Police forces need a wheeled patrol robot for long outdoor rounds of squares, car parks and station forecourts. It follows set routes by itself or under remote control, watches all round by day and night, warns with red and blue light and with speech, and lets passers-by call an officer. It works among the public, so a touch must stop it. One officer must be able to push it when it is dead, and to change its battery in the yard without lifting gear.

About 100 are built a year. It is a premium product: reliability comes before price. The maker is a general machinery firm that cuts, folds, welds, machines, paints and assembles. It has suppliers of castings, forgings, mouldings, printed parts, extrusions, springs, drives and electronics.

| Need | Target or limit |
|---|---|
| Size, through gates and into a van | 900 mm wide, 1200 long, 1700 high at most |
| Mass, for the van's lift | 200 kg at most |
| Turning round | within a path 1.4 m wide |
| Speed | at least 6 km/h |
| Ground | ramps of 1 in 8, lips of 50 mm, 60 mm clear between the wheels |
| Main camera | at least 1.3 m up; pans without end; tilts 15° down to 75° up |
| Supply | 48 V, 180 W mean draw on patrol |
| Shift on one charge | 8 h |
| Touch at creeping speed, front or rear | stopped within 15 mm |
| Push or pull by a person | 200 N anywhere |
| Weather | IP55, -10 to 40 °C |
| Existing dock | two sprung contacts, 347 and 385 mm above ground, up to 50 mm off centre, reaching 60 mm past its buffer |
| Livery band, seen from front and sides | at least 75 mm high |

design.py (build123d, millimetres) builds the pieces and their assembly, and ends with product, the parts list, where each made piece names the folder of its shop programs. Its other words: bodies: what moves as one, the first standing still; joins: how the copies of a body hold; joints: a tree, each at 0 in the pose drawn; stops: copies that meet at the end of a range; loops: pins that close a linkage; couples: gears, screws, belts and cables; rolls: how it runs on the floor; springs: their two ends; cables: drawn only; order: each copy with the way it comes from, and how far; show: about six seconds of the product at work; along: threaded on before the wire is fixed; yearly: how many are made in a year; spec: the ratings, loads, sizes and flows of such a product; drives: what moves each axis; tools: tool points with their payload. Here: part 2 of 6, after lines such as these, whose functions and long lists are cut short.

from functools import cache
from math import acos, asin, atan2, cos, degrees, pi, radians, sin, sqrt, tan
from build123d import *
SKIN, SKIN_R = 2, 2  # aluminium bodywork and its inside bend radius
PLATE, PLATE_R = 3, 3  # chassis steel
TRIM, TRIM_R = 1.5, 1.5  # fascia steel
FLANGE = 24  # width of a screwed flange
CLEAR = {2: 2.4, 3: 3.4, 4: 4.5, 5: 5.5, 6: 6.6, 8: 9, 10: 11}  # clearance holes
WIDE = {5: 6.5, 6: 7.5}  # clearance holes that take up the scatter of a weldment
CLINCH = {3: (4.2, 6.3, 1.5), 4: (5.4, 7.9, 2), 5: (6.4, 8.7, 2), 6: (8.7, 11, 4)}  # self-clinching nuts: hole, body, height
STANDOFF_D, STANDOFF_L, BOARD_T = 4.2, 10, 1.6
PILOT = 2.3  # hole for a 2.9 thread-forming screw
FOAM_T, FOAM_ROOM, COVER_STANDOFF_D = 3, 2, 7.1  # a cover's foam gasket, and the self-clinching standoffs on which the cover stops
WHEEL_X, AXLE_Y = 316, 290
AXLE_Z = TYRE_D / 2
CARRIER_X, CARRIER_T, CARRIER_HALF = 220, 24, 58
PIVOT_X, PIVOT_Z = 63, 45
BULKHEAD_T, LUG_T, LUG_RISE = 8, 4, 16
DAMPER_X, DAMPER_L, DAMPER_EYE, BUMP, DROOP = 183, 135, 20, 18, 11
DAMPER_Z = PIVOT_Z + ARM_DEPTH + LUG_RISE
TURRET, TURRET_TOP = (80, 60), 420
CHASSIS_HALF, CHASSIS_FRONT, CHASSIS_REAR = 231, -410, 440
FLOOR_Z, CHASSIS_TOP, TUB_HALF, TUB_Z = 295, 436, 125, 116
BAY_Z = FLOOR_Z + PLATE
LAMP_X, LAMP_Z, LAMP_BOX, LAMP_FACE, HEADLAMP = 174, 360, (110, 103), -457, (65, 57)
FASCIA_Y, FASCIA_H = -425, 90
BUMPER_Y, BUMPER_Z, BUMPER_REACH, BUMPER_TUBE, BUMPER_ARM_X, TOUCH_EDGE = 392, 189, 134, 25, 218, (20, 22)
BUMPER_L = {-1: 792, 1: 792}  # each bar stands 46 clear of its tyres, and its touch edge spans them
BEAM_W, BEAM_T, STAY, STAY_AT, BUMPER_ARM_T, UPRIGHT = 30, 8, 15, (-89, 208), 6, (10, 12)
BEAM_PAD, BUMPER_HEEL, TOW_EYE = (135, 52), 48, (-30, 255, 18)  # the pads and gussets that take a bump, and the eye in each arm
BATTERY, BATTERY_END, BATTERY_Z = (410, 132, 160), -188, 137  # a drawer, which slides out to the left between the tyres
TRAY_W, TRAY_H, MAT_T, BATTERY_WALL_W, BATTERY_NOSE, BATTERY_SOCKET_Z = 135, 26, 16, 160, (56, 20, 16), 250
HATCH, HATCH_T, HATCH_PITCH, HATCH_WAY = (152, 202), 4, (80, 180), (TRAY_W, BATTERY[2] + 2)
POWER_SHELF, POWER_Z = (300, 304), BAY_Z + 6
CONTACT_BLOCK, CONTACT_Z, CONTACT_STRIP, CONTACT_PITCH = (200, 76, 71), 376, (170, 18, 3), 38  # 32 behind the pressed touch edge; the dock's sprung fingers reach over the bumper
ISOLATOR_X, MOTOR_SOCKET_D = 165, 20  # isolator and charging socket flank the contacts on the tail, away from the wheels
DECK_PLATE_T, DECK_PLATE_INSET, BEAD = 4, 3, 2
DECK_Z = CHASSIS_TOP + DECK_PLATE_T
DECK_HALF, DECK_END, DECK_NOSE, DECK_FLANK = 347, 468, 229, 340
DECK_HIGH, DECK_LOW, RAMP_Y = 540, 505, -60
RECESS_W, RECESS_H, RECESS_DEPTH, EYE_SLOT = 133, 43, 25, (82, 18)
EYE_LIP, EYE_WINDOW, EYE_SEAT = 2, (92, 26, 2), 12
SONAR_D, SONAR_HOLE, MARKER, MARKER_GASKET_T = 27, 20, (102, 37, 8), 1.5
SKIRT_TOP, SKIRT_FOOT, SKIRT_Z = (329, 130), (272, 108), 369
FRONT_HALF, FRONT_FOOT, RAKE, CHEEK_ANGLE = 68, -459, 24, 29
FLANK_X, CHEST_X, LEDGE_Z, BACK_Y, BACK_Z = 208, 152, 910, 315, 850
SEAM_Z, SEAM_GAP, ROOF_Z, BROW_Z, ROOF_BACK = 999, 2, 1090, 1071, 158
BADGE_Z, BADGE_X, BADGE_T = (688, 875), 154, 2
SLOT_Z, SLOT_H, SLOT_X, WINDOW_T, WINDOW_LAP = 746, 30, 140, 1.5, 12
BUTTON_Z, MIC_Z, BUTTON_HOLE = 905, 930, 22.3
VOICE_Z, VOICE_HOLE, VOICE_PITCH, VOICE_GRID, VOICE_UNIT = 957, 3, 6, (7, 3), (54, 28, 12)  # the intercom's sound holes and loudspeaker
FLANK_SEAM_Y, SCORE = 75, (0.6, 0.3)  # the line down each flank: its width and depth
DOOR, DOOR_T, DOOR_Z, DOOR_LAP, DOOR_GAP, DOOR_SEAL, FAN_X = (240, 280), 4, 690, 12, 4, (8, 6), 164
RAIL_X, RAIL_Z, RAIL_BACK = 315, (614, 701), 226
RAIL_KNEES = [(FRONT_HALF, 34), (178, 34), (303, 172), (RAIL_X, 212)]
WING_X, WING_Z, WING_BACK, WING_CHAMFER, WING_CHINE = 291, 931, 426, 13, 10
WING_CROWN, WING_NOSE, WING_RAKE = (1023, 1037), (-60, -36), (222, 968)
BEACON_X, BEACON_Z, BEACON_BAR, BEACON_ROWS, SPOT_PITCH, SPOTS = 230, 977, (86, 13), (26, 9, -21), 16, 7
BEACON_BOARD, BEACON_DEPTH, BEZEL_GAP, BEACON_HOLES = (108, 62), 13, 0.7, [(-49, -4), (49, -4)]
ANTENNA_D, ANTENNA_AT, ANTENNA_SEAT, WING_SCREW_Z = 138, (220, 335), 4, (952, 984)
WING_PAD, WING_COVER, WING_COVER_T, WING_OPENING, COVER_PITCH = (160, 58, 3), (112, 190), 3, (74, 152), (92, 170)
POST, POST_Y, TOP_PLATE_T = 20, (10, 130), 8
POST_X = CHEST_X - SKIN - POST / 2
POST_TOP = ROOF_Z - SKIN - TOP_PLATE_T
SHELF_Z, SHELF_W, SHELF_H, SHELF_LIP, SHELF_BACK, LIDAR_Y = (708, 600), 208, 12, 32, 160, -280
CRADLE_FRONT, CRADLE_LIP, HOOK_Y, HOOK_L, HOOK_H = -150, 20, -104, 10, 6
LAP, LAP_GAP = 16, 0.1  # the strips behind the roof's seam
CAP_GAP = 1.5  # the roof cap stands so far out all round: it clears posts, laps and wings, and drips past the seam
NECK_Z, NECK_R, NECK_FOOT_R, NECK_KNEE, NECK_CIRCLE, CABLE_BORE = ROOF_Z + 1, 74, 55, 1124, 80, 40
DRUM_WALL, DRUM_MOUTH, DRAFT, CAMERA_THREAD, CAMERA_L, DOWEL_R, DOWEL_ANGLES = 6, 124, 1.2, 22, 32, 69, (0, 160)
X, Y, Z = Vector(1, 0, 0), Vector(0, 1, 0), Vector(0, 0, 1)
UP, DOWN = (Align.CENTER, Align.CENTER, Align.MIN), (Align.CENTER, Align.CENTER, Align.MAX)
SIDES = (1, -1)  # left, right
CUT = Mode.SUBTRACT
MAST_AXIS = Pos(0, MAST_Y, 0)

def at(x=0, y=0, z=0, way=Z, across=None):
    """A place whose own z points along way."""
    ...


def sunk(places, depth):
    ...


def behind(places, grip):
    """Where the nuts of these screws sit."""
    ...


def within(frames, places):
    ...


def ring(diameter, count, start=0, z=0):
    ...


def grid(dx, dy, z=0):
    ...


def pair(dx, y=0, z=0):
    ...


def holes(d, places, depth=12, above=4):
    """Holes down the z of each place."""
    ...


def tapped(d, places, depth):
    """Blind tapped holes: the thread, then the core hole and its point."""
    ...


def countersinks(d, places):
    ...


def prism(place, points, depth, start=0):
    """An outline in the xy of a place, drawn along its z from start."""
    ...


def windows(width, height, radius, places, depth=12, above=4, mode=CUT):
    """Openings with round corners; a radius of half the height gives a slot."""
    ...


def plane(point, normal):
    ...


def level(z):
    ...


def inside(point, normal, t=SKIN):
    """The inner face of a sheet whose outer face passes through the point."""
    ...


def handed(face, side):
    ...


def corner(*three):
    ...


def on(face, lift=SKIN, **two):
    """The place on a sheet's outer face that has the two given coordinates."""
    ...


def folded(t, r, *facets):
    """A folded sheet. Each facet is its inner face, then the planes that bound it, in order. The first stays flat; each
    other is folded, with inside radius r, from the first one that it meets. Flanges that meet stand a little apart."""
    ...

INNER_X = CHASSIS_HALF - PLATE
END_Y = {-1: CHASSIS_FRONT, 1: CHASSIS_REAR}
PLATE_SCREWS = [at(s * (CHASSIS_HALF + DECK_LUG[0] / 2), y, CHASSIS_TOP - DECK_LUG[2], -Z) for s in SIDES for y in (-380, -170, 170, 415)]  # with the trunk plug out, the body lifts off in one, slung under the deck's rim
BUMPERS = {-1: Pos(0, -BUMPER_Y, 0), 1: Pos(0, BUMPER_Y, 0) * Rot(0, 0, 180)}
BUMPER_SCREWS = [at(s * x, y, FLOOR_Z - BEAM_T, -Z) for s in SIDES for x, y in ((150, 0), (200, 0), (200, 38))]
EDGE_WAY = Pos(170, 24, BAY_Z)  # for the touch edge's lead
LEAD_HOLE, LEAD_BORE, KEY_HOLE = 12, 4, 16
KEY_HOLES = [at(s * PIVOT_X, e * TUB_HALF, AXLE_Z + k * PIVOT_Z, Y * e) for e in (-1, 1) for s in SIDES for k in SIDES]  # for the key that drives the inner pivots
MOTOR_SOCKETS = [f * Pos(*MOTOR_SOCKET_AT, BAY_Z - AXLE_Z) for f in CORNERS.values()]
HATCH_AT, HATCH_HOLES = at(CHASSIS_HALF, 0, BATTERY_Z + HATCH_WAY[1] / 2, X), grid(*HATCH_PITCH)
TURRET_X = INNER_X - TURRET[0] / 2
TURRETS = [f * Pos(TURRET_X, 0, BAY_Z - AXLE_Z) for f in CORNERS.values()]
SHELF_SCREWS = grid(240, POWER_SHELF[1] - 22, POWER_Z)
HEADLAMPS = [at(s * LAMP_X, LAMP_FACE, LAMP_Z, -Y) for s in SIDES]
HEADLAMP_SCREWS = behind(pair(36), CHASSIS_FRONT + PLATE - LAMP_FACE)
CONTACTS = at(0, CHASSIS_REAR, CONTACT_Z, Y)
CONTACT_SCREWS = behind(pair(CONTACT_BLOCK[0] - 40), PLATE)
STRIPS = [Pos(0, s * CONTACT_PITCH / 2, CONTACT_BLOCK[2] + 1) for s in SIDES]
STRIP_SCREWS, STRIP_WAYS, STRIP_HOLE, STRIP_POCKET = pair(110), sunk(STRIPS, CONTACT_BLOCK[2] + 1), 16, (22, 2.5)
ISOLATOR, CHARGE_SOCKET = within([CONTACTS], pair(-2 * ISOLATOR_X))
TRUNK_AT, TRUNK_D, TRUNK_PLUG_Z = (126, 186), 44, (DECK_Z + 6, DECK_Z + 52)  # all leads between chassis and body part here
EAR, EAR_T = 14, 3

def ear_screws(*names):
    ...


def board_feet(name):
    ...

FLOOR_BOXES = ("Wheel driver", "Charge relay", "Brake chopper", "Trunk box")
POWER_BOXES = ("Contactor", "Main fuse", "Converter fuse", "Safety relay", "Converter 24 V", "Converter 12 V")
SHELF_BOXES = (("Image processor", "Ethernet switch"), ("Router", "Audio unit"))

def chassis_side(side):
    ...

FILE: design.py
def make_chassis_side_left():
    return chassis_side(1)


def make_chassis_side_right():
    return chassis_side(-1)


def bay_floor(end):
    """End wall, floor over the axle, and one wall of the battery tub."""
    floor, wall, tub = inside((0, 0, FLOOR_Z), -Z, PLATE), inside((0, END_Y[end], 0), Y * end, PLATE), inside((0, end * TUB_HALF, 0), Y * end, PLATE)
    left, right = (plane((s * INNER_X, 0, 0), X) for s in SIDES)
    with BuildPart() as bay:
        add(folded(PLATE, PLATE_R, (floor, wall, left, tub, right), (wall, floor, left, level(CHASSIS_TOP), right), (tub, floor, left, level(TUB_Z + PLATE), right)))
        windows(TURRET[0] - 2 * PLATE, TURRET[1] - 2 * PLATE, 3, TURRETS, 4, 1)
        holes(MOTOR_SOCKET_D + 0.3, MOTOR_SOCKETS, 4, 1)
        holes(CLINCH[6][0], within([BUMPERS[end]], BUMPER_SCREWS), BEAM_T + 4, 0)
        holes(LEAD_HOLE, [BUMPERS[end] * EDGE_WAY], 4, 1)
        holes(KEY_HOLE, KEY_HOLES, 4, 1)
        holes(CLINCH[4][0], ear_screws(*FLOOR_BOXES), 7, 0)
        holes(CLINCH[6][0], SHELF_SCREWS, 10, 0)
        holes(CLEAR[5], within(HEADLAMPS, HEADLAMP_SCREWS), 4, 1)
        holes(18, sunk(HEADLAMPS, CHASSIS_FRONT - LAMP_FACE), 4, 1)
        holes(CLEAR[6], within([CONTACTS], CONTACT_SCREWS), 4, 1)
        holes(STRIP_HOLE + 0.2, within([CONTACTS], STRIP_WAYS), 4, 1)
        holes(BUTTON_HOLE, [ISOLATOR, CHARGE_SOCKET], 4, 1)
    return bay.part


def make_front_floor():
    return bay_floor(-1)


def make_rear_floor():
    return bay_floor(1)


def make_tub_bottom():
    with BuildPart() as bottom:
        Box(2 * INNER_X, 2 * TUB_HALF, PLATE, align=UP)
    return bottom.part


def make_battery_hatch():
    """Narrow enough to come straight out between the tyres"""
    with BuildPart() as hatch:
        with BuildSketch():
            RectangleRounded(*HATCH, 6)
        extrude(amount=HATCH_T)
        holes(CLEAR[5], HATCH_HOLES, 1, HATCH_T)
    return hatch.part


def make_hatch_gasket():
    """Closed-cell foam, squeezed by a third"""
    with BuildPart() as gasket:
        with BuildSketch():
            RectangleRounded(*HATCH, 6)
            RectangleRounded(*HATCH_WAY, SKIN_R, mode=CUT)
        extrude(amount=-FOAM_T)
        holes(COVER_STANDOFF_D + 0.4, HATCH_HOLES)
    return gasket.part


def tray(length, width, depth, t, ends=True):
    """A face on z = 0 with flanges folded down."""
    face, rim = inside((0, 0, 0), Z, t), level(-depth)
    walls = [inside(way * size / 2, way, t if ends or k % 2 else 0) for k, (way, size) in enumerate(((X, length), (Y, width), (-X, length), (-Y, width)))]
    return folded(t, t, (face, *walls), *[(w, face, walls[k - 1], rim, walls[k - 3]) for k, w in enumerate(walls) if ends or k % 2])


def make_battery_tray():
    """A channel from the hatch's sill to the battery wall, in which the pack slides"""
    with BuildPart() as channel:
        add(tray(INNER_X - BATTERY_END, TRAY_W + 2 * SKIN, TRAY_H, SKIN, ends=False))
    return channel.part


def make_battery_wall():
    """Stops the pack, and carries its socket"""
    face, top = inside((BATTERY_END, 0, 0), X, PLATE), inside((0, 0, BATTERY_SOCKET_Z), Z, PLATE)
    near, far = (plane((0, e * BATTERY_WALL_W / 2, 0), Y) for e in SIDES)
    with BuildPart() as wall:
        add(folded(PLATE, PLATE_R, (face, top, near, level(TUB_Z + PLATE), far), (top, face, near, plane((-INNER_X, 0, 0), X), far)))
        holes(CLINCH[4][0], ear_screws("Battery socket"), EAR_T + PLATE + 1, 0)
    return wall.part


def make_battery_mat():
    """Foam on the hatch, squeezed from 16 to 11: it holds the pack home on its socket"""
    with BuildPart() as mat:
        with BuildSketch():
            RectangleRounded(BATTERY[1] - 10, BATTERY[2] - 12, 5)
            RectangleRounded(BATTERY[1] - 46, BATTERY[2] - 48, 10, mode=CUT)
        extrude(amount=-MAT_T)
    return mat.part


BULKHEAD_PIVOTS = [at(s * PIVOT_X, BULKHEAD_T / 2, k * PIVOT_Z, Y) for s in SIDES for k in SIDES]
BULKHEAD_WINDOW, BULKHEAD_WINDOW_Z = (2 * PIVOT_X - 28, 140), 26  # clears a release lever that is latched downward while its wheel hangs


def make_bulkhead():
    top, half = FLOOR_Z - AXLE_Z, PIVOT_X + 13
    with BuildPart() as plate:
        with BuildSketch(Plane.XZ):
            Polygon((-half, top), (-half, -CARRIER_HALF), (half, -CARRIER_HALF), (half, top), align=None)
            fillet(vertices().group_by(Axis.Y)[0], 10)
            with Locations((0, BULKHEAD_WINDOW_Z)):
                RectangleRounded(*BULKHEAD_WINDOW, 10, mode=CUT)
        extrude(amount=BULKHEAD_T / 2, both=True)
        holes(8, BULKHEAD_PIVOTS)
    return plate.part


KEEL_W, KEEL_T, KEEL_Z, KEEL_TIE_L = 96, 5, AXLE_Z - CARRIER_HALF + 2, AXLE_Y - CARRIER_HALF - TUB_HALF


def make_keel():
    with BuildPart() as keel:  # ties two bulkheads and guards the encoders
        Box(KEEL_W, 2 * (CARRIER_HALF - BULKHEAD_T), KEEL_T, align=UP)
    return keel.part


def make_keel_tie():
    with BuildPart() as tie:  # takes the wheels' thrust from the bulkheads to the tub
        Box(KEEL_W, KEEL_TIE_L, KEEL_T, align=UP)
    return tie.part


TURRET_PIN = at(DAMPER_X - TURRET_X, TURRET[1] / 2, AXLE_Z + DAMPER_Z + DAMPER_L - BAY_Z, Y)


def make_damper_turret():
    with BuildPart() as turret:
        with BuildSketch():
            RectangleRounded(*TURRET, 2 * PLATE)
            RectangleRounded(TURRET[0] - 2 * PLATE, TURRET[1] - 2 * PLATE, PLATE, mode=CUT)
        extrude(amount=TURRET_TOP - BAY_Z)
        holes(8.1, [TURRET_PIN], TURRET[1] + 1)
    return turret.part


def make_turret_lid():
    with BuildPart() as lid:
        with BuildSketch():
            RectangleRounded(TURRET[0] - 2, TURRET[1] - 2, 5)
        extrude(amount=PLATE)
    return lid.part


def make_lamp_box():
    with BuildPart() as box:
        add(tray(*LAMP_BOX, CHASSIS_FRONT - LAMP_FACE, TRIM))
        windows(HEADLAMP[0] - 4, HEADLAMP[1] - 4, 3, [Location()], 3)
    return box.part


def make_fascia():
    with BuildPart() as fascia:
        add(tray(2 * LAMP_X - LAMP_BOX[0], FASCIA_H, CHASSIS_FRONT - FASCIA_Y, TRIM, ends=False))
    return fascia.part


def make_bumper_beam():
    with BuildPart() as beam:
        with BuildSketch(Plane.XY.offset(FLOOR_Z)):
            Rectangle(2 * INNER_X, BEAM_W)
            with Locations(*pair(INNER_X + BEAM_PAD[0], BEAM_PAD[1] / 2)):
                Rectangle(INNER_X - BEAM_PAD[0], BEAM_PAD[1])
            fillet(vertices(), 4)
        extrude(amount=-BEAM_T)
        holes(CLEAR[6], BUMPER_SCREWS)
        holes(LEAD_HOLE + 6, [EDGE_WAY])
    return beam.part


def make_bumper_arm():
    """Deepest at its root, where it bears 7 kN at the bar. The robot is towed and lashed by the eye"""
    top, nose = FLOOR_Z - BEAM_T, BUMPER_TUBE / 2 - BUMPER_REACH
    with BuildPart() as arm:
        with BuildSketch(Plane.YZ):
            Polygon((BUMPER_HEEL, top), (STAY_AT[0] + 36, top), (STAY_AT[0] - 12, STAY_AT[1] + 12), (STAY_AT[0] - 16, BUMPER_Z + 9), (nose, BUMPER_Z + 9), (nose, BUMPER_Z - 9), (STAY_AT[0] + 12, BUMPER_Z - 9), align=None)
            with Locations(TOW_EYE[:2]):
                Circle(TOW_EYE[2] / 2, mode=CUT)
        extrude(amount=BUMPER_ARM_T / 2, both=True)
    return arm.part


def make_bumper_upright():
    top, back, toe, foot = FLOOR_Z - BEAM_T, BEAM_W / 2 - 2, STAY_AT[0] + STAY / 2, STAY_AT[1] - UPRIGHT[1] / 2
    with BuildPart() as upright:
        with BuildSketch(Plane.YZ):
            Polygon((back, top), (back - UPRIGHT[1], top), (back - UPRIGHT[1], foot + UPRIGHT[1]), (toe, foot + UPRIGHT[1]), (toe, foot), (back, foot), align=None)
            fillet([v for v in vertices() if v.Y < top - 1 and v.X > toe + 1], 5)
        extrude(amount=UPRIGHT[0] / 2, both=True)
    return upright.part


def square_tube(side, length, wall=2):
    with BuildPart() as tube:
        with BuildSketch(Plane.YZ):
            RectangleRounded(side, side, wall + 1)
            RectangleRounded(side - 2 * wall, side - 2 * wall, 1, mode=CUT)
        extrude(amount=length / 2, both=True)
    return tube.part


STAY_L, STAY_VENT = 2 * BUMPER_ARM_X - BUMPER_ARM_T, at(0, 0, -STAY / 2, -Z)


def make_bumper_stay():
    with BuildPart() as stay:
        add(square_tube(STAY, STAY_L))
        holes(3, [STAY_VENT], 4)  # vent
    return stay.part


BAR_LEAD = at(EDGE_WAY.position.X, BUMPER_TUBE / 2, 0, Y)


def bumper_bar(end):
    with BuildPart() as bar:
        add(square_tube(BUMPER_TUBE, BUMPER_L[end]))
        holes(LEAD_HOLE, [BAR_LEAD], BUMPER_TUBE + 1)
    return bar.part


def make_front_bar():
    return bumper_bar(-1)


def make_rear_bar():
    return bumper_bar(1)


def touch_edge(end):
    depth, half = TOUCH_EDGE[0], TOUCH_EDGE[1] / 2
    with BuildPart() as edge:
        with BuildSketch(Plane.YZ):
            Polygon((0, -half), (0, half), (-depth, half - 2), (-depth, 2 - half), align=None)
            fillet(vertices().group_by(Axis.X)[0], 8)
        extrude(amount=BUMPER_L[end] / 2 - 4, both=True)
    return edge.part


def make_tube_plug():
    with BuildPart() as plug:
        for side, radius, length in ((BUMPER_TUBE, 3, 4), (BUMPER_TUBE - 4, 1, -12)):
            with BuildSketch():
                RectangleRounded(side, side, radius)
            extrude(amount=length)
    return plug.part


STRIP_RECESS, STRIP_THREAD, BLOCK_THREAD = 2, 10, 20


def make_contact_block():
    length, width, height = CONTACT_BLOCK
    with BuildPart() as block:
        with BuildSketch():
            RectangleRounded(length, width, 8)
        extrude(amount=height)
        windows(CONTACT_STRIP[0] + 0.6, CONTACT_STRIP[1] + 0.6, 5, sunk(STRIPS, 1), STRIP_RECESS)
        holes(8, STRIPS, height + 2)
        holes(STRIP_POCKET[0], STRIP_WAYS, 0, STRIP_POCKET[1])  # for the grommets
        tapped(4, within(sunk(STRIPS, CONTACT_STRIP[2]), STRIP_SCREWS), STRIP_THREAD)
        tapped(6, sunk(CONTACT_SCREWS, PLATE), BLOCK_THREAD)
    return block.part


def make_contact_strip():
    with BuildPart() as strip:
        with BuildSketch():
            RectangleRounded(*CONTACT_STRIP[:2], 5)
        extrude(amount=-CONTACT_STRIP[2])
        holes(CLEAR[4], STRIP_SCREWS)
        countersinks(4, STRIP_SCREWS)
    return strip.part


def make_power_shelf():
    """Keeps the battery down in its tray, and carries the power parts"""
    with BuildPart() as shelf:
        with BuildSketch(Plane.XY.offset(BAY_Z)):
            RectangleRounded(*POWER_SHELF, 8)
        extrude(amount=POWER_Z - BAY_Z)
        holes(CLEAR[6], SHELF_SCREWS)
        holes(4, ear_screws(*POWER_BOXES))
        holes(STANDOFF_D, board_feet("Power board"), 14)
    return shelf.part


# ---------------------------------------------------------------- Deck plate and frame

POSTS = [Pos(s * POST_X, y, DECK_Z) for s in SIDES for y in POST_Y]
POST_L, POST_THREAD = POST_TOP - DECK_Z, 18
POST_HOLES = {5: [z - SHELF_H - SHELF_LIP + 12 - DECK_Z for z in SHELF_Z], 6: [z - DECK_Z for z in WING_SCREW_Z]}
SHELF_BOLTS = [[at(s * (POST_X + POST / 2), y, DECK_Z + z, X * s) for s in SIDES for y in POST_Y] for z in POST_HOLES[5]]
CRADLES = [Pos(0, 0, z - SHELF_H) for z in SHELF_Z]
SHELF_LOCKS = [at(s * 70, SHELF_BACK + SKIN, 8 - CRADLE_LIP, Y) for s in SIDES]
SPEAKERS = [Pos(s * 268, 0, DECK_Z) for s in SIDES]
SPEAKER_SCREWS = grid(53, 53, 2)
COMPUTER, COMPUTER_AT = (160, 150, 45), Pos(0, -120, SHELF_Z[1] + 15)
COMPUTER_FEET = grid(COMPUTER[0] + EAR, COMPUTER[1] - 40)
TRUNK = Pos(*TRUNK_AT, DECK_Z)
HAND_HOLE, HAND_HOLES = 70, grid(560, 650, DECK_Z) + pair(104, -345, DECK_Z)  # to the screws of the marker lamps and the depth camera
AIR_SENSOR = at(-CHASSIS_HALF - 13, CHASSIS_FRONT - 6, CHASSIS_TOP, -Z)
LIDAR = Pos(0, LIDAR_Y, SHELF_Z[0])


def deck_outline(inset):
    half, end, nose, flank = (v - inset for v in (DECK_HALF, DECK_END, DECK_NOSE, DECK_FLANK))
    return [(s * x, y) for s in SIDES for x, y in [(nose, -end), (half, -flank), (half, flank), (nose, end)][::s]]


def make_deck_plate():
    with BuildPart() as plate:
        with BuildSketch(Plane.XY.offset(CHASSIS_TOP)):
            Polygon(*deck_outline(DECK_PLATE_INSET), align=None)
            with Locations((0, -DECK_END)):
                RectangleRounded(RECESS_W, 2 * RECESS_DEPTH + 4, 3, mode=CUT)
        extrude(amount=DECK_PLATE_T)
        holes(CLEAR[6], POSTS)
        holes(CLINCH[6][0], PLATE_SCREWS)
        holes(WIDE[5], DECK_SCREWS)
        holes(HAND_HOLE, HAND_HOLES)
        windows(160, 250, 25, [Pos(0, 155, DECK_Z)])  # the fuses are reached from the door
        holes(CLEAR[4], within(SKIRTS, SKIRT_SCREWS))
        holes(4, within(SPEAKERS, SPEAKER_SCREWS))
        holes(58, SPEAKERS)
        holes(60, [TRUNK])
        holes(12.2, [AIR_SENSOR])
    return plate.part


def make_post():
    with BuildPart() as post:
        Box(POST, POST, POST_L, align=UP)
        tapped(6, [at(0, 0, 0, -Z)], POST_THREAD)
        tapped(5, [at(0, 0, POST_L)], POST_THREAD)
        for d, heights in POST_HOLES.items():
            holes(CLEAR[d], [at(POST / 2, 0, z, X) for z in heights], POST)
    return post.part


def make_shelf_cradle():
    """Ties the four posts; a shelf slides onto it through the doorway."""
    face, back, front = inside((0, 0, 0), Z), inside((0, SHELF_BACK, 0), Y), plane((0, CRADLE_FRONT, 0), Y)
    wall = {s: inside((s * (POST_X - POST / 2), 0, 0), X * s) for s in SIDES}
    with BuildPart() as cradle:
        add(folded(SKIN, SKIN_R, (face, wall[1], back, wall[-1], front), *[(wall[s], face, back, level(-SHELF_LIP), front) for s in SIDES], (back, face, wall[1], level(-CRADLE_LIP), wall[-1])))
        holes(CLINCH[5][0], within([CRADLES[0].inverse()], SHELF_BOLTS[0]), POST + 4)
        holes(CLINCH[4][0], SHELF_LOCKS)
        windows(160, 240, 20, [Pos(0, (CRADLE_FRONT + SHELF_BACK) / 2)])
        windows(SKIN + 1.5, 2 * HOOK_L + 6, 0.5, pair(SHELF_W - SKIN, HOOK_Y + HOOK_L + 2))
    return cradle.part


def shelf(k, nose):
    """Two hooks hold its front down, and two screws that face the door lock it."""
    face, back, foot = inside((0, 0, SHELF_Z[k]), Z), inside((0, SHELF_BACK + SKIN, 0), Y), SHELF_Z[k] - SHELF_H
    wall, throat = {s: inside((s * SHELF_W / 2, 0, 0), X * s) for s in SIDES}, foot - SKIN - 0.3
    with BuildPart() as part:
        add(folded(SKIN, SKIN_R, (face, wall[1], back, wall[-1], *nose), *[(wall[s], face, back, level(foot), nose[(s > 0) * -1]) for s in SIDES], (back, face, wall[1], level(foot - CRADLE_LIP), wall[-1])))
        for s in SIDES:
            with BuildSketch(Plane.YZ.offset(s * SHELF_W / 2)):
                Polygon((HOOK_Y + HOOK_L, foot), (HOOK_Y, foot), (HOOK_Y, throat), (HOOK_Y - HOOK_L + 4, throat), (HOOK_Y - HOOK_L, throat - 2), (HOOK_Y - HOOK_L, throat - HOOK_H), (HOOK_Y + HOOK_L, throat - HOOK_H), align=None)
            extrude(amount=-s * SKIN)
        holes(CLEAR[4], within([CRADLES[k]], SHELF_LOCKS))
        holes(CLINCH[4][0], ear_screws(*SHELF_BOXES[k]))
    return part.part


def make_lidar_shelf():
    taper = plane((SHELF_W / 2, LIDAR_Y - 5, 0), (3, -2, 0))
    with BuildPart() as part:
        add(shelf(0, [handed(taper, -1), plane((0, LIDAR_Y - 50, 0), Y), taper]))
        holes(CLEAR[6], [LIDAR])
        holes(4.2, within([LIDAR], pair(88.9)))  # for the lidar's two dowels
        holes(STANDOFF_D, board_feet("Controller board"), 14)
    return part.part


def make_radio_shelf():
    with BuildPart() as part:
        add(shelf(1, [plane((0, COMPUTER_AT.position.Y - COMPUTER[1] / 2, 0), Y)]))
        holes(CLINCH[4][0], within([COMPUTER_AT], COMPUTER_FEET), 20)
    return part.part


TOP_SCREWS = [p * Pos(0, 0, POST_L + TOP_PLATE_T) for p in POSTS]


def make_top_plate():
    with BuildPart() as plate:
        with BuildSketch(Plane.XY.offset(POST_TOP)):
            with Locations((0, sum(POST_Y) / 2)):
                RectangleRounded(2 * POST_X + 15, POST_Y[1] - POST_Y[0] + 24, 5)
        extrude(amount=TOP_PLATE_T)
        holes(CLEAR[5], TOP_SCREWS)
        countersinks(5, TOP_SCREWS)
        holes(6, within([MAST_AXIS], NECK_HOLES), 30)
        holes(CABLE_BORE, [MAST_AXIS * Pos(0, 0, ROOF_Z)])
    return plate.part


# ---------------------------------------------------------------- Deck

RAMP_NORMAL = Vector(0, DECK_LOW - DECK_HIGH, RAMP_Y + DECK_FLANK)
HIGH, LOW, RAMP = inside((0, 0, DECK_HIGH), Z), inside((0, 0, DECK_LOW), Z), inside((0, RAMP_Y, DECK_HIGH), RAMP_NORMAL)
DECK_SIDE = {s: inside((s * DECK_HALF, 0, 0), X * s) for s in SIDES}
DECK_FACE = {e: inside((0, e * DECK_END, 0), Y * e) for e in SIDES}
DECK_BEVEL = {(s, e): inside((s * DECK_HALF, e * DECK_FLANK, 0), (s * (DECK_END - DECK_FLANK), e * (DECK_HALF - DECK_NOSE), 0)) for s in SIDES for e in SIDES}
DECK_SCREWS = [at(s * (DECK_HALF - 15), y, CHASSIS_TOP, -Z) for s in SIDES for y in (-300, -165, 165, 300)]
SONARS = {"side": [on(DECK_SIDE[s], y=e * 228, z=488) for s in SIDES for e in SIDES], -1: [on(DECK_FACE[-1], x=s * 189, z=472) for s in SIDES], 1: [on(DECK_FACE[1], x=s * 189, z=488) for s in SIDES]}
MARKERS = {e: [on(DECK_BEVEL[s, e], x=s * (DECK_HALF + DECK_NOSE) / 2, z=z) for s in SIDES] for e, z in ((-1, 469), (1, 483))}
MARKER_SCREWS = behind(pair(70), SKIN)
DECK_EYE = at(0, RECESS_DEPTH / 2 - DECK_END, DECK_Z + RECESS_H / 2, (0, -RECESS_H, -RECESS_DEPTH))
DECK_EYE_SCREWS = behind(pair(104), EYE_SEAT + 2)
TOWER_SCREWS = {s: [at(s * (FLANK_X - 15), y, DECK_HIGH - SKIN, -Z) for y in (-20, 130, 280)] for s in SIDES} | {0: [at(s * 40, FRONT_FOOT + 22, DECK_LOW - SKIN, -Z) for s in SIDES]}
WELL = [(110, -322), (178, -200), (178, 290)]  # the opening under the tower


def make_deck_top():
    edge = lambda e: [DECK_BEVEL[1, e].offset(SKIN), DECK_FACE[e].offset(SKIN), DECK_BEVEL[-1, e].offset(SKIN)]
    left, right = (DECK_SIDE[s].offset(SKIN) for s in SIDES)
    (nose_x, nose_y), (well_x, knee_y), (_, back_y) = WELL
    with BuildPart() as top:
        add(folded(SKIN, SKIN_R, (HIGH, RAMP, left, *edge(1), right), (RAMP, HIGH, left, LOW, right), (LOW, RAMP, *edge(-1))))
        windows(2 * well_x, back_y - RAMP_Y + 40, 10, [at(0, (back_y + RAMP_Y - 40) / 2, DECK_HIGH)])
        add(prism(on(RAMP, x=0, y=RAMP_Y), [(s * x, y - RAMP_Y) for s in SIDES for x, y in [(nose_x, nose_y), (well_x, knee_y), (well_x, RAMP_Y - 20)][::s]], 8, -5), mode=CUT)
        holes(WIDE[5], sum(TOWER_SCREWS.values(), []))
    return top.part


def deck_side(side):
    face, foot, lip = DECK_SIDE[side], inside((0, 0, DECK_Z), -Z), plane((side * (DECK_HALF - FLANGE), 0, 0), X)
    front, back = DECK_BEVEL[side, -1], DECK_BEVEL[side, 1]
    with BuildPart() as wall:
        add(folded(SKIN, SKIN_R, (face, foot, front, RAMP.offset(-0.02), HIGH.offset(-0.02), back), (foot, face, front.offset(-0.5), lip, back.offset(-0.5))))
        holes(SONAR_HOLE, SONARS["side"])
        holes(CLINCH[5][0], DECK_SCREWS)
    return wall.part


def make_deck_side_left():
    return deck_side(1)


def make_deck_side_right():
    return deck_side(-1)


def deck_end(end, top):
    face, foot = DECK_FACE[end], level(DECK_Z)
    with BuildPart() as wall:
        add(folded(SKIN, SKIN_R, (face, DECK_BEVEL[1, end], top, DECK_BEVEL[-1, end], foot), *[(DECK_BEVEL[s, end], face, top, DECK_SIDE[s], foot) for s in SIDES]))
        holes(SONAR_HOLE, SONARS[end])
        holes(16, MARKERS[end])
        holes(CLEAR[4], within(MARKERS[end], MARKER_SCREWS))
    return wall.part


def make_deck_nose():
    with BuildPart() as nose:
        add(deck_end(-1, LOW))
        with Locations((0, -DECK_END, DECK_Z)):
            Box(RECESS_W + 0.4, 10, 2 * RECESS_H + 0.4, mode=CUT)
    return nose.part


def make_deck_tail():
    return deck_end(1, HIGH)


def make_nose_recess():
    """The undercut in the deck's nose, through which the depth camera looks at the ground ahead."""
    with BuildPart() as recess:
        with Locations((0, SKIN - DECK_END, DECK_Z + 0.5)):
            Box(RECESS_W + 24, 3, RECESS_H + 10, align=(Align.CENTER, Align.MIN, Align.MIN))
        with BuildSketch(Plane.YZ):
            Polygon((SKIN - DECK_END, DECK_Z + 0.5), (RECESS_DEPTH + 14 - DECK_END, DECK_Z + 0.5), (14 - DECK_END + RECESS_DEPTH * 0.1, DECK_Z + RECESS_H * 0.9), (SKIN - DECK_END, DECK_Z + RECESS_H + 6), align=None)
        extrude(amount=RECESS_W / 2 + 3, both=True)
        with BuildSketch(Plane.YZ):
            Polygon((-DECK_END, DECK_Z), (RECESS_DEPTH - DECK_END, DECK_Z), (-DECK_END, DECK_Z + RECESS_H), align=None)
        extrude(amount=RECESS_W / 2, both=True, mode=CUT)
        windows(120, EYE_WINDOW[1] + 2, 3, sunk([DECK_EYE], EYE_SEAT), 20, 0)
        windows(EYE_WINDOW[0] + 0.6, EYE_WINDOW[1] + 0.6, 6.3, sunk([DECK_EYE], EYE_LIP), EYE_SEAT, 0)
        windows(*EYE_SLOT, EYE_SLOT[1] / 2, [DECK_EYE], EYE_SEAT, 1)
        holes(PILOT, within([DECK_EYE], DECK_EYE_SCREWS), 11, 0)
    return recess.part


def make_nose_window():
    """Dark acrylic that passes infrared, bonded all round behind the slot's lip, keeps the spray out."""
    with BuildPart() as window:
        with BuildSketch():
            RectangleRounded(*EYE_WINDOW[:2], 6)
        extrude(amount=-EYE_WINDOW[2])
    return window.part


def make_deck_bead():
    """Sealant round the deck plate's edge and under the nose recess"""
    with BuildPart() as bead:
        with BuildSketch(Plane.XY.offset(DECK_Z)):
            Polygon(*deck_outline(0), align=None)
            Polygon(*deck_outline(DECK_PLATE_INSET), align=None, mode=CUT)
        extrude(amount=-BEAD)
        with Locations((0, SKIN - DECK_END, DECK_Z)):
            Box(RECESS_W + 6, RECESS_DEPTH + 8, 0.5, align=(Align.CENTER, Align.MIN, Align.MIN))
        with Locations((0, -DECK_END, DECK_Z)):
            Box(RECESS_W, 2 * RECESS_DEPTH + 4, 10, mode=CUT)
    return bead.part


SKIRT_SCREWS = [at(SKIRT_TOP[0] - 20, e * 80, DECK_Z) for e in SIDES]
SKIRTS = [Location(), Rot(0, 0, 180)]


def make_skirt():
    (top_x, top_y), (foot_x, foot_y), height = SKIRT_TOP, SKIRT_FOOT, CHASSIS_TOP - SKIRT_Z
    face, foot, top = inside((foot_x, 0, SKIRT_Z), (height, 0, foot_x - top_x)), inside((0, 0, SKIRT_Z), -Z), inside((0, 0, CHASSIS_TOP), Z)
    ends = [inside((0, e * foot_y, SKIRT_Z), (0, e * height, foot_y - top_y)) for e in SIDES]
    root, lip = plane((CHASSIS_HALF + 0.5, 0, 0), X), plane((top_x - 30, 0, 0), X)
    with BuildPart() as skirt:
        add(folded(SKIN, SKIN_R, (face, foot, ends[0], top, ends[1]), (foot, face, ends[0], root, ends[1]), *[(end, face, foot, root, top) for end in ends], (top, face, plane((0, foot_y - 12, 0), Y), lip, plane((0, 12 - foot_y, 0), Y))))
        holes(CLINCH[4][0], SKIRT_SCREWS, 8)
        windows(44, 5, 2.5, [at(x, y, SKIRT_Z, -Z, Y) for x in (241, 253) for y in (-52, 0, 52)], 4)  # sound slots
    return skirt.part


# ---------------------------------------------------------------- Tower

RISE = Vector(0, sin(radians(RAKE)), cos(radians(RAKE)))


def raked(a, b, t=SKIN):
    """The sheet through two places (x, depth) that leans back with the front."""
    return inside((a[0], FRONT_FOOT + a[1], DECK_LOW), Vector(b[0] - a[0], b[1] - a[1], 0).cross(RISE), t)


def cheek_depth(x):
    return (x - FRONT_HALF) / tan(radians(CHEEK_ANGLE))


FRONT = raked((0, 0), (FRONT_HALF, 0))
CHEEK = {s: handed(raked((FRONT_HALF, 0), (FLANK_X, cheek_depth(FLANK_X))), s) for s in SIDES}
FLANK = {s: inside((s * FLANK_X, 0, 0), X * s) for s in SIDES}
CHEST = {s: inside((s * CHEST_X, 0, 0), X * s) for s in SIDES}
LEDGE, BACK = inside((0, 0, LEDGE_Z), Z), inside((0, BACK_Y, 0), Y)
SLOPE = inside((0, BACK_Y, BACK_Z), (0, ROOF_Z - BACK_Z, BACK_Y - ROOF_BACK))
SEAM, ROOF_EDGE = level(SEAM_Z - SEAM_GAP / 2), level(SEAM_Z + SEAM_GAP / 2)

ON_LOW, ON_RAMP, ON_HIGH = (face.offset(SKIN + 0.2) for face in (LOW, RAMP, HIGH))
CALL_BUTTON, MICROPHONE, VOICE = (on(FRONT, x=0, z=z) for z in (BUTTON_Z, MIC_Z, VOICE_Z))
FLANK_SEAMS = {s: [Vector(s * FLANK_X, FLANK_SEAM_Y, z) for z in (RAIL_Z[1] + 1, LEDGE_Z - SKIN - SKIN_R - 1)] for s in SIDES}
STOP_BUTTONS, RESET_BUTTON = [on(SLOPE, x=s * 85, z=895) for s in SIDES], on(SLOPE, x=0, z=895)
RAIL_SCREWS = {s: [at(s * (FLANK_X - SKIN), y, sum(RAIL_Z) / 2, -X * s) for y in (-70, 70, 200)] for s in SIDES}
WING_SCREWS = {s: [at(s * (POST_X - POST / 2), y, z, -X * s) for y in POST_Y for z in WING_SCREW_Z] for s in SIDES}
WING_HOLE = 26
WING_WAYS = {s: at(s * CHEST_X, sum(POST_Y) / 2, 968, X * s) for s in SIDES}
DOOR_OUT = DOOR_GAP + DOOR_T
DOOR_AT = at(0, BACK_Y + DOOR_OUT, DOOR_Z, Y)
HINGES = [Pos(DOOR[0] / 2 + 6, BACK_Y + DOOR_OUT + 2, DOOR_Z + dz) for dz in (-90, 90)]
HINGE_SCREWS = {s: [at(s * 20, 2, dz, Y) for dz in (-12, 12)] for s in SIDES}  # on the skin, on the door
LOCK = DOOR_AT * Pos(DOOR[0] / 2 - 34, 0, 0)
FANS = [at(s * FAN_X, BACK_Y, DOOR_Z, Y) for s in SIDES]
FAN_SCREWS, FILTER_MAT = grid(50, 50), (58, 40, 8)


def lidar_slot(lift):
    """Cuts the slot through the front facet, both folds and the cheeks, square to each."""
    middle = on(FRONT, lift, x=0, z=SLOT_Z)
    half = SLOT_H / 2 / RISE.Z
    add(prism(middle, [(x * (FRONT_HALF + 4), y * half) for x, y in ((1, 1), (-1, 1), (-1, -1), (1, -1))], 9, -7), mode=CUT)
    for s in SIDES:
        face = CHEEK[s].offset(lift)
        ends = [plane(middle.position + RISE * k * half, RISE) for k in SIDES]
        root, knee = ([corner(face, FRONT.offset(lift - depth), end) for end in ends] for depth in (1, 10))
        points = [knee[0], *root, knee[1], *[corner(face, plane((s * SLOT_X, 0, 0), X), level(p.Z)) for p in knee[::-1]]]
        add(Solid.extrude(Face(Wire.make_polygon([p + face.z_dir * 2 for p in points])), face.z_dir * -6), mode=CUT)


def make_front_skin():
    foot, lip = inside((0, 0, DECK_LOW), -Z), plane((0, FRONT_FOOT + 32, 0), Y)
    cheeks = [(CHEEK[s], FRONT, ON_LOW, ON_RAMP, FLANK[s], plane((s * FLANK_X, 0, LEDGE_Z - 6), (s, 0, 1)), LEDGE, CHEST[s], SEAM) for s in SIDES]
    with BuildPart() as skin:
        add(folded(SKIN, SKIN_R, (FRONT, CHEEK[1], SEAM, CHEEK[-1], foot), *cheeks, (foot, FRONT, plane((FRONT_HALF - 6, 0, 0), X), lip, plane((6 - FRONT_HALF, 0, 0), X))))
        lidar_slot(SKIN)
        holes(BUTTON_HOLE, [CALL_BUTTON])
        holes(6, [MICROPHONE])
        holes(VOICE_HOLE, within([VOICE], GridLocations(VOICE_PITCH, VOICE_PITCH, *VOICE_GRID).local_locations))
        holes(CLINCH[5][0], TOWER_SCREWS[0], 6)
    return skin.part


def make_badge_panel():
    """Blue acrylic round the lidar's slot."""
    face, top = FRONT.offset(SKIN), level(BADGE_Z[1])
    cheek = {s: CHEEK[s].offset(SKIN) for s in SIDES}
    with BuildPart() as panel:
        add(folded(BADGE_T, SKIN_R + SKIN, (face, cheek[1], top, cheek[-1], level(BADGE_Z[0])), *[(cheek[s], face, top, plane((s * BADGE_X, 0, 0), X), level(RAIL_Z[1] + 1.5)) for s in SIDES]))
        lidar_slot(SKIN + BADGE_T)
    return panel.part


def make_lidar_window():
    """Dark acrylic that passes infrared, bonded behind the slot, keeps the rain out."""
    face, cheek = FRONT.offset(-WINDOW_T), {s: CHEEK[s].offset(-WINDOW_T) for s in SIDES}
    top, foot = (level(SLOT_Z + k * (SLOT_H / 2 + WINDOW_LAP)) for k in SIDES)
    with BuildPart() as window:
        add(folded(WINDOW_T, 2 * WINDOW_T, (face, cheek[1], top, cheek[-1], foot), *[(cheek[s], face, top, plane((s * (SLOT_X + WINDOW_LAP), 0, 0), X), foot) for s in SIDES]))
    return window.part


def side_skin(side):
    foot, lip = inside((0, 0, DECK_HIGH), -Z), plane((side * (FLANK_X - FLANGE), 0, 0), X)
    flank, chest, cheek = FLANK[side], CHEST[side], CHEEK[side]
    with BuildPart() as skin:
        add(folded(SKIN, SKIN_R, (flank, cheek, ON_RAMP, plane((0, RAMP_Y, 0), Y), foot, BACK, SLOPE, LEDGE), (LEDGE, flank, cheek, chest, SLOPE), (chest, LEDGE, cheek, SEAM, SLOPE),
                   (foot, flank, plane((0, RAMP_Y + 6, 0), Y), lip, BACK.offset(-1))))
        holes(CLINCH[5][0], TOWER_SCREWS[side], 6)
        holes(WIDE[5], RAIL_SCREWS[side])
        holes(10, WING_SCREWS[side], 26)  # clamped between post and wing, at whatever height it stands
        holes(WING_HOLE, [WING_WAYS[side]])
    return skin.part


def scored_side_skin(side):
    foot, top = FLANK_SEAMS[side]
    with BuildPart() as skin:
        add(side_skin(side))
        with Locations(foot):
            Box(2 * SCORE[1], SCORE[0], top.Z - foot.Z, align=UP, mode=CUT)
    return skin.part


def make_side_skin_left():
    return scored_side_skin(1)


def make_side_skin_right():
    return scored_side_skin(-1)


def make_rear_skin():
    """With the door's opening, the fans' slots and the buttons' holes"""
    with BuildPart() as skin:
        add(folded(SKIN, SKIN_R, (BACK, SLOPE, FLANK[1], ON_HIGH, FLANK[-1]), (SLOPE, BACK, FLANK[1], LEDGE, CHEST[1], SEAM, CHEST[-1], LEDGE.offset(0), FLANK[-1])))
        windows(DOOR[0] - 2 * DOOR_LAP, DOOR[1] - 2 * DOOR_LAP, 12, [DOOR_AT])
        holes(BUTTON_HOLE, [*STOP_BUTTONS, RESET_BUTTON])
        holes(CLINCH[4][0], within(HINGES, HINGE_SCREWS[1]), 16)
        holes(CLEAR[4], within(FANS, FAN_SCREWS))
        windows(52, 5, 2.5, within(FANS, [Pos(0, 8 * k) for k in range(-2, 3)]))
    return skin.part


def make_door():
    with BuildPart() as door:  # its seal bows it by less than 0.1
        with BuildSketch():
            RectangleRounded(*DOOR, 14)
        extrude(amount=-DOOR_T)
        holes(CLINCH[4][0], within([DOOR_AT.inverse()], within(HINGES, HINGE_SCREWS[-1])))
        with BuildSketch(Plane(DOOR_AT.inverse() * LOCK)):  # the cam lock's double-D hole, 19.2 x 16.2
            Circle(9.6)
            Rectangle(20, 16.2, mode=Mode.INTERSECT)
        extrude(amount=-DOOR_T, mode=CUT)
    return door.part


def make_door_gasket():
    """A hollow D, which the door squeezes by a third with 40 N; drawn solid"""
    width, height = DOOR_SEAL
    with BuildPart() as gasket:
        with BuildSketch(Plane.XY.offset(-DOOR_T)):
            RectangleRounded(DOOR[0] - 1, DOOR[1] - 1, 14)
            RectangleRounded(DOOR[0] - 1 - 2 * width, DOOR[1] - 1 - 2 * width, 14 - width, mode=CUT)
        extrude(amount=-height)
        fillet(gasket.edges().group_by(Axis.Z)[0], 3)
    return gasket.part


NECK_HOLES = ring(NECK_CIRCLE, 6, z=NECK_Z + DRUM_WALL)


def make_tower_bead():
    """Sealant along the rear skin's foot"""
    with BuildPart() as bead:
        with BuildSketch(Plane.YZ):
            Polygon((BACK_Y, DECK_HIGH), (BACK_Y + 2 * BEAD, DECK_HIGH), (BACK_Y, DECK_HIGH + 2 * BEAD), align=None)
        extrude(amount=FLANK_X - SKIN, both=True)
    return bead.part


def roof_lap(end):
    """An upstand, welded inside the tower's rim: it backs the sealant, and sheds what passes the seam"""
    front, slope = (f.offset(-SKIN - LAP_GAP) for f in (FRONT, SLOPE))
    cheek, chest = ({s: f[s].offset(-SKIN - LAP_GAP) for s in SIDES} for f in (CHEEK, CHEST))
    top, foot, post = level(SEAM_Z + LAP), level(SEAM_Z - LAP), plane((0, POST_Y[end > 0] + end * (POST / 2 + 5), 0), Y)
    if end > 0:
        facets = [(slope, chest[1], top, chest[-1], foot), *[(chest[s], slope, top, post, foot) for s in SIDES]]
    else:
        facets = [(front, cheek[1], top, cheek[-1], foot), *[(cheek[s], front, top, chest[s], foot) for s in SIDES], *[(chest[s], cheek[s], top, post, foot) for s in SIDES]]
    with BuildPart() as strip:
        add(folded(SKIN, SKIN_R, *facets))
    return strip.part


def make_front_lap():
    return roof_lap(-1)


def make_rear_lap():
    return roof_lap(1)


def make_roof_bead():
    """Sealant, laid on the tower's rim: the cap beds into it, and it fills the seam."""
    faces = [FRONT, CHEEK[1], CHEST[1], SLOPE, CHEST[-1], CHEEK[-1]]
    rim = lambda out, height: Wire.make_polygon([corner(faces[k - 1].offset(out), face.offset(out), height) for k, face in enumerate(faces)])
    crest = ROOF_EDGE.offset(BEAD)
    with BuildPart() as bead:
        add(Solid.make_loft([rim(SKIN - 0.4, SEAM), rim(CAP_GAP + SKIN - 0.4, crest)], ruled=True))
        add([Solid.make_loft([rim(0, SEAM), rim(0, crest)], ruled=True), make_front_skin(), make_rear_skin(), make_roof_cap()], mode=CUT)
    return bead.part


def make_roof_cap():
    """Its six corner seams are welded and ground before painting."""
    top, seam = inside((0, 0, ROOF_Z), Z), ROOF_EDGE
    front, slope = (f.offset(CAP_GAP) for f in (FRONT, SLOPE))
    cheek, chest = ({s: f[s].offset(CAP_GAP) for s in SIDES} for f in (CHEEK, CHEST))
    fold = corner(top.offset(SKIN), cheek[1].offset(SKIN), chest[1].offset(SKIN))
    nose = corner(level(BROW_Z), front.offset(SKIN), plane((0, 0, 0), X))
    brow = inside(nose, (0, BROW_Z - ROOF_Z, fold.Y - nose.Y))
    with BuildPart() as cap:
        add(folded(SKIN, SKIN_R, (top, brow, chest[1], slope, chest[-1]), (brow, top, cheek[1], front, cheek[-1]), (slope, top, chest[1], seam, chest[-1]), (front, brow, cheek[1], seam, cheek[-1]),
                   *[(chest[s], top, slope, seam, cheek[s]) for s in SIDES], *[(cheek[s], brow, front, seam, chest[s]) for s in SIDES]))
        holes(CABLE_BORE, [MAST_AXIS * Pos(0, 0, ROOF_Z)])
        holes(WIDE[6], within([MAST_AXIS], NECK_HOLES), 14)
    return cap.part


# ---------------------------------------------------------------- Rails

RAIL_FACES = [inside((0, RAIL_BACK, 0), Y), inside((RAIL_X, 0, 0), X), *[raked(a, b) for a, b in zip(RAIL_KNEES, RAIL_KNEES[1:])][::-1]]
RAIL_ROOT = plane((FLANK_X + 0.3, 0, 0), X)
RAIL_WALL_Y = (-95, RAIL_BACK - SKIN)


def rail_band(side):
    faces = [handed(f, side) for f in (RAIL_ROOT, *RAIL_FACES, CHEEK[1].offset(SKIN + 0.5))]
    facets = [(faces[k], faces[k - 1], level(RAIL_Z[0]), faces[k + 1], level(RAIL_Z[1])) for k in (2, 1, 3, 4, 5)]
    with BuildPart() as band:
        add(folded(SKIN, SKIN_R, *facets))
    return band.part


def make_rail_band_left():
    return rail_band(1)


def make_rail_band_right():
    return rail_band(-1)


def rail_plate(z):
    """The flat plate that closes a rail with its upper face at z; the right rail takes it turned over."""
    bounds = [RAIL_ROOT, *[f.offset(-0.3) for f in RAIL_FACES], CHEEK[1].offset(SKIN + 1)]
    points = [corner(level(z), bounds[i - 1], b) for i, b in enumerate(bounds)]
    with BuildPart() as plate:
        with BuildSketch():
            Polygon(*[(p.X, p.Y) for p in points], align=None)
            fillet([v for v in vertices() if v.X > RAIL_X - 5], SKIN_R)
        extrude(amount=SKIN / 2, both=True)
    return plate.part


def make_rail_top():
    return rail_plate(RAIL_Z[1])


def make_rail_bottom():
    with BuildPart() as plate:
        add(rail_plate(RAIL_Z[0] + SKIN))
        holes(4, [Pos(RAIL_X - 20, RAIL_BACK - 20)])  # drain
    return plate.part


def make_rail_wall():
    with BuildPart() as wall:
        with Locations((0, sum(RAIL_WALL_Y) / 2 - 0.2, sum(RAIL_Z) / 2)):
            Box(SKIN, RAIL_WALL_Y[1] - RAIL_WALL_Y[0], RAIL_Z[1] - RAIL_Z[0] - 2 * SKIN)
        holes(CLINCH[5][0], [at(0, p.position.Y, p.position.Z, X) for p in RAIL_SCREWS[1]])
    return wall.part


# ---------------------------------------------------------------- Wings

CROWN_NORMAL = Vector(0, WING_CROWN[0] - WING_CROWN[1], WING_BACK - WING_NOSE[0]).normalized()
CROWN = inside((0, WING_BACK, WING_CROWN[1]), CROWN_NORMAL)
WING_SIDE, WING_TAIL = inside((WING_X, 0, 0), X), inside((0, WING_BACK, 0), Y)
WING_BEVEL = inside((WING_X - WING_CHAMFER, WING_BACK, WING_CROWN[1]), CROWN_NORMAL + X)
WING_ROOT = inside((CHEST_X + WING_PAD[2], 0, 0), -X)
NOSE = plane((0, WING_NOSE[1], WING_Z), (0, WING_Z - WING_CROWN[0], WING_NOSE[0] - WING_NOSE[1]))
BELLY = inside((0, 0, WING_Z), -Z)
KEEL = inside((0, WING_RAKE[0], WING_Z), (0, WING_RAKE[1] - WING_Z, WING_RAKE[0] - WING_BACK))
BELLY_X = WING_X - WING_CHINE
CHINE, REAR_CHINE = (inside((BELLY_X, WING_RAKE[0], WING_Z + SKIN), X + under.z_dir) for under in (BELLY, KEEL))
# A cover lies under each antenna, and the right one is the left one turned over. No screw of cover or bezel stands over the tower's ledge
WING_OPENINGS = {s: on(KEEL, x=s * ANTENNA_AT[0], y=(WING_RAKE[0] + WING_BACK - SKIN) / 2) for s in SIDES}
COVER_HOLES = [Pos(i * COVER_PITCH[0] / 2, j * COVER_PITCH[1] / 2) for i, j in ((-1, -1), (-1, 0), (-1, 1), (0, -1), (1, 0), (1, 1))]
COVER_FIXINGS = {s: [WING_OPENINGS[s] * Pos(s * p.position.X, p.position.Y) for p in COVER_HOLES] for s in SIDES}
BEZEL_SCREWS = {s: [at(s * x, -22, WING_Z, -Z) for x in (222, 262)] for s in SIDES}
BEACONS = {s: on(NOSE, -1, x=s * BEACON_X, z=BEACON_Z) for s in SIDES}
BEACON_SCREWS = behind([Pos(x, y) for x, y in BEACON_HOLES], BEACON_DEPTH + BOARD_T)
SPOT_PLACES = [Pos(SPOT_PITCH * (k - (SPOTS - 1) / 2), BEACON_ROWS[2]) for k in range(SPOTS)]
ANTENNAS = {s: on(CROWN, x=s * ANTENNA_AT[0], y=ANTENNA_AT[1]) for s in SIDES}
ANTENNA_SCREWS = behind(ring(70, 3, 90), SKIN)


def wing_skin(side):
    wall, bevel, chine, rear_chine, root = (handed(f, side) for f in (WING_SIDE, WING_BEVEL, CHINE, REAR_CHINE, WING_ROOT.offset(SKIN)))
    with BuildPart() as skin:
        add(folded(SKIN, SKIN_R, (CROWN, root, NOSE, bevel, WING_TAIL), (bevel, CROWN, NOSE, wall, WING_TAIL), (wall, bevel, NOSE, chine, rear_chine, WING_TAIL), (chine, wall, NOSE, BELLY, rear_chine),
                   (rear_chine, wall, chine, KEEL, WING_TAIL), (WING_TAIL, CROWN, bevel, wall, rear_chine, KEEL, root)))
        holes(CLEAR[4], within([ANTENNAS[side]], ANTENNA_SCREWS))
        holes(14, [ANTENNAS[side]])
    return skin.part


def make_wing_skin_left():
    return wing_skin(1)


def make_wing_skin_right():
    return wing_skin(-1)


def wing_wall(side):
    """The inner wall and the whole floor. Welded to the skin all round, it closes the wing out to its tail."""
    wall, chine, rear_chine = (handed(f, side) for f in (WING_ROOT, CHINE, REAR_CHINE))
    with BuildPart() as skin:
        add(folded(SKIN, SKIN_R, (BELLY, wall, NOSE, chine, KEEL), (wall, CROWN, NOSE, BELLY, KEEL, WING_TAIL, plane((0, WING_BACK - 5, WING_CROWN[1] - 3), Y + Z)), (KEEL, BELLY, wall, WING_TAIL, rear_chine)))
        windows(*WING_OPENING, 8, [WING_OPENINGS[side]], 4)
        holes(COVER_STANDOFF_D, COVER_FIXINGS[side], 4)
        holes(CLEAR[3], BEZEL_SCREWS[side], 4)
        holes(CLINCH[6][0], WING_SCREWS[side], 30)
        holes(WING_HOLE, [WING_WAYS[side]], 0, 8)
    return skin.part


def make_wing_wall_left():
    return wing_wall(1)


def make_wing_wall_right():
    return wing_wall(-1)


def make_wing_pad():
    """Stands a wing off the tower, clear of the roof cap"""
    with BuildPart() as pad:
        with BuildSketch():
            RectangleRounded(*WING_PAD[:2], 6)
        extrude(amount=WING_PAD[2])
        holes(CLEAR[6], grid(POST_Y[1] - POST_Y[0], WING_SCREW_Z[1] - WING_SCREW_Z[0]))
        holes(WING_HOLE, [Location()])
    return pad.part


def make_wing_cover():
    with BuildPart() as cover:
        with BuildSketch():
            RectangleRounded(*WING_COVER, 10)
        extrude(amount=WING_COVER_T / 2, both=True)
        holes(CLEAR[4], COVER_HOLES)
    return cover.part


def make_wing_gasket():
    """Closed-cell foam, squeezed by a third"""
    with BuildPart() as gasket:
        with BuildSketch():
            RectangleRounded(*WING_COVER, 10)
            RectangleRounded(*WING_OPENING, 8, mode=CUT)
        extrude(amount=FOAM_T / 2, both=True)
        holes(COVER_STANDOFF_D + 0.4, COVER_HOLES)
    return gasket.part


def nose_plug(side, gap, front, back):
    """The room in a wing's nose, less a gap, between two depths."""
    bounds = [handed(f.offset(-gap), side) for f in (CROWN, WING_BEVEL, WING_SIDE, CHINE, BELLY.offset(-0.4), WING_ROOT.offset(-0.4))]
    return Solid.make_loft([Wire.make_polygon([corner(NOSE.offset(-depth), bounds[i - 1], b) for i, b in enumerate(bounds)]) for depth in (front, back)], ruled=True)


def beacon_bezel(side):
    """The black nose of a wing: two lenses and seven spots, with the lamp board behind."""
    face, feet = BEACONS[side], BEZEL_SCREWS[side]
    with BuildPart() as bezel:
        add(nose_plug(side, BEZEL_GAP, 1, 24))
        with Locations(*sunk(feet, SKIN)):
            Box(14, 16, 9, align=DOWN)
        add(nose_plug(side, 2.5, 4, BEACON_DEPTH + 1), mode=CUT)
        windows(BEACON_BOARD[0] + 1, BEACON_BOARD[1] + 1, 1, sunk([face], BEACON_DEPTH), 30, 0)
        with Locations(*within([face], [Pos(x, y, -2) for x, y in BEACON_HOLES])):
            Cylinder(3.5, BEACON_DEPTH - 2, align=DOWN)
        with Locations(*sunk(feet, SKIN)):
            Box(14, 16, 9, align=DOWN)
        rows = [face * Pos(0, y) for y in BEACON_ROWS[:2]]
        windows(BEACON_BAR[0] + 0.3, BEACON_BAR[1] + 0.3, 2, rows, 2)
        windows(BEACON_BAR[0] - 4, BEACON_BAR[1] - 4, 1, rows, 4)
        holes(14.2, within([face], SPOT_PLACES), 2)
        holes(11, within([face], SPOT_PLACES), 4)
        holes(PILOT, within([face], BEACON_SCREWS), 10.5, 0)
        holes(PILOT, feet, 12, 0)
    return bezel.part


def make_beacon_bezel_left():
    return beacon_bezel(1)


def make_beacon_bezel_right():
    return beacon_bezel(-1)


def bezel_bead(side):
    """Sealant that fills the gap all round a bezel. With it slit and two screws out, the beacon draws forward onto its plug."""
    with BuildPart() as bead:
        add(nose_plug(side, -0.4, 1, 6))
        add([nose_plug(side, BEZEL_GAP, 0, 7), wing_skin(side), wing_wall(side)], mode=CUT)
    return max(bead.solids(), key=lambda solid: solid.volume)


def make_beacon_lens():
    with BuildPart() as lens:
        with BuildSketch():
            RectangleRounded(*BEACON_BAR, 2)
        extrude(amount=-2)
    return lens.part


def make_spot_lens():
    with BuildPart() as lens:
        Cylinder(7, 2, align=DOWN)
    return lens.part
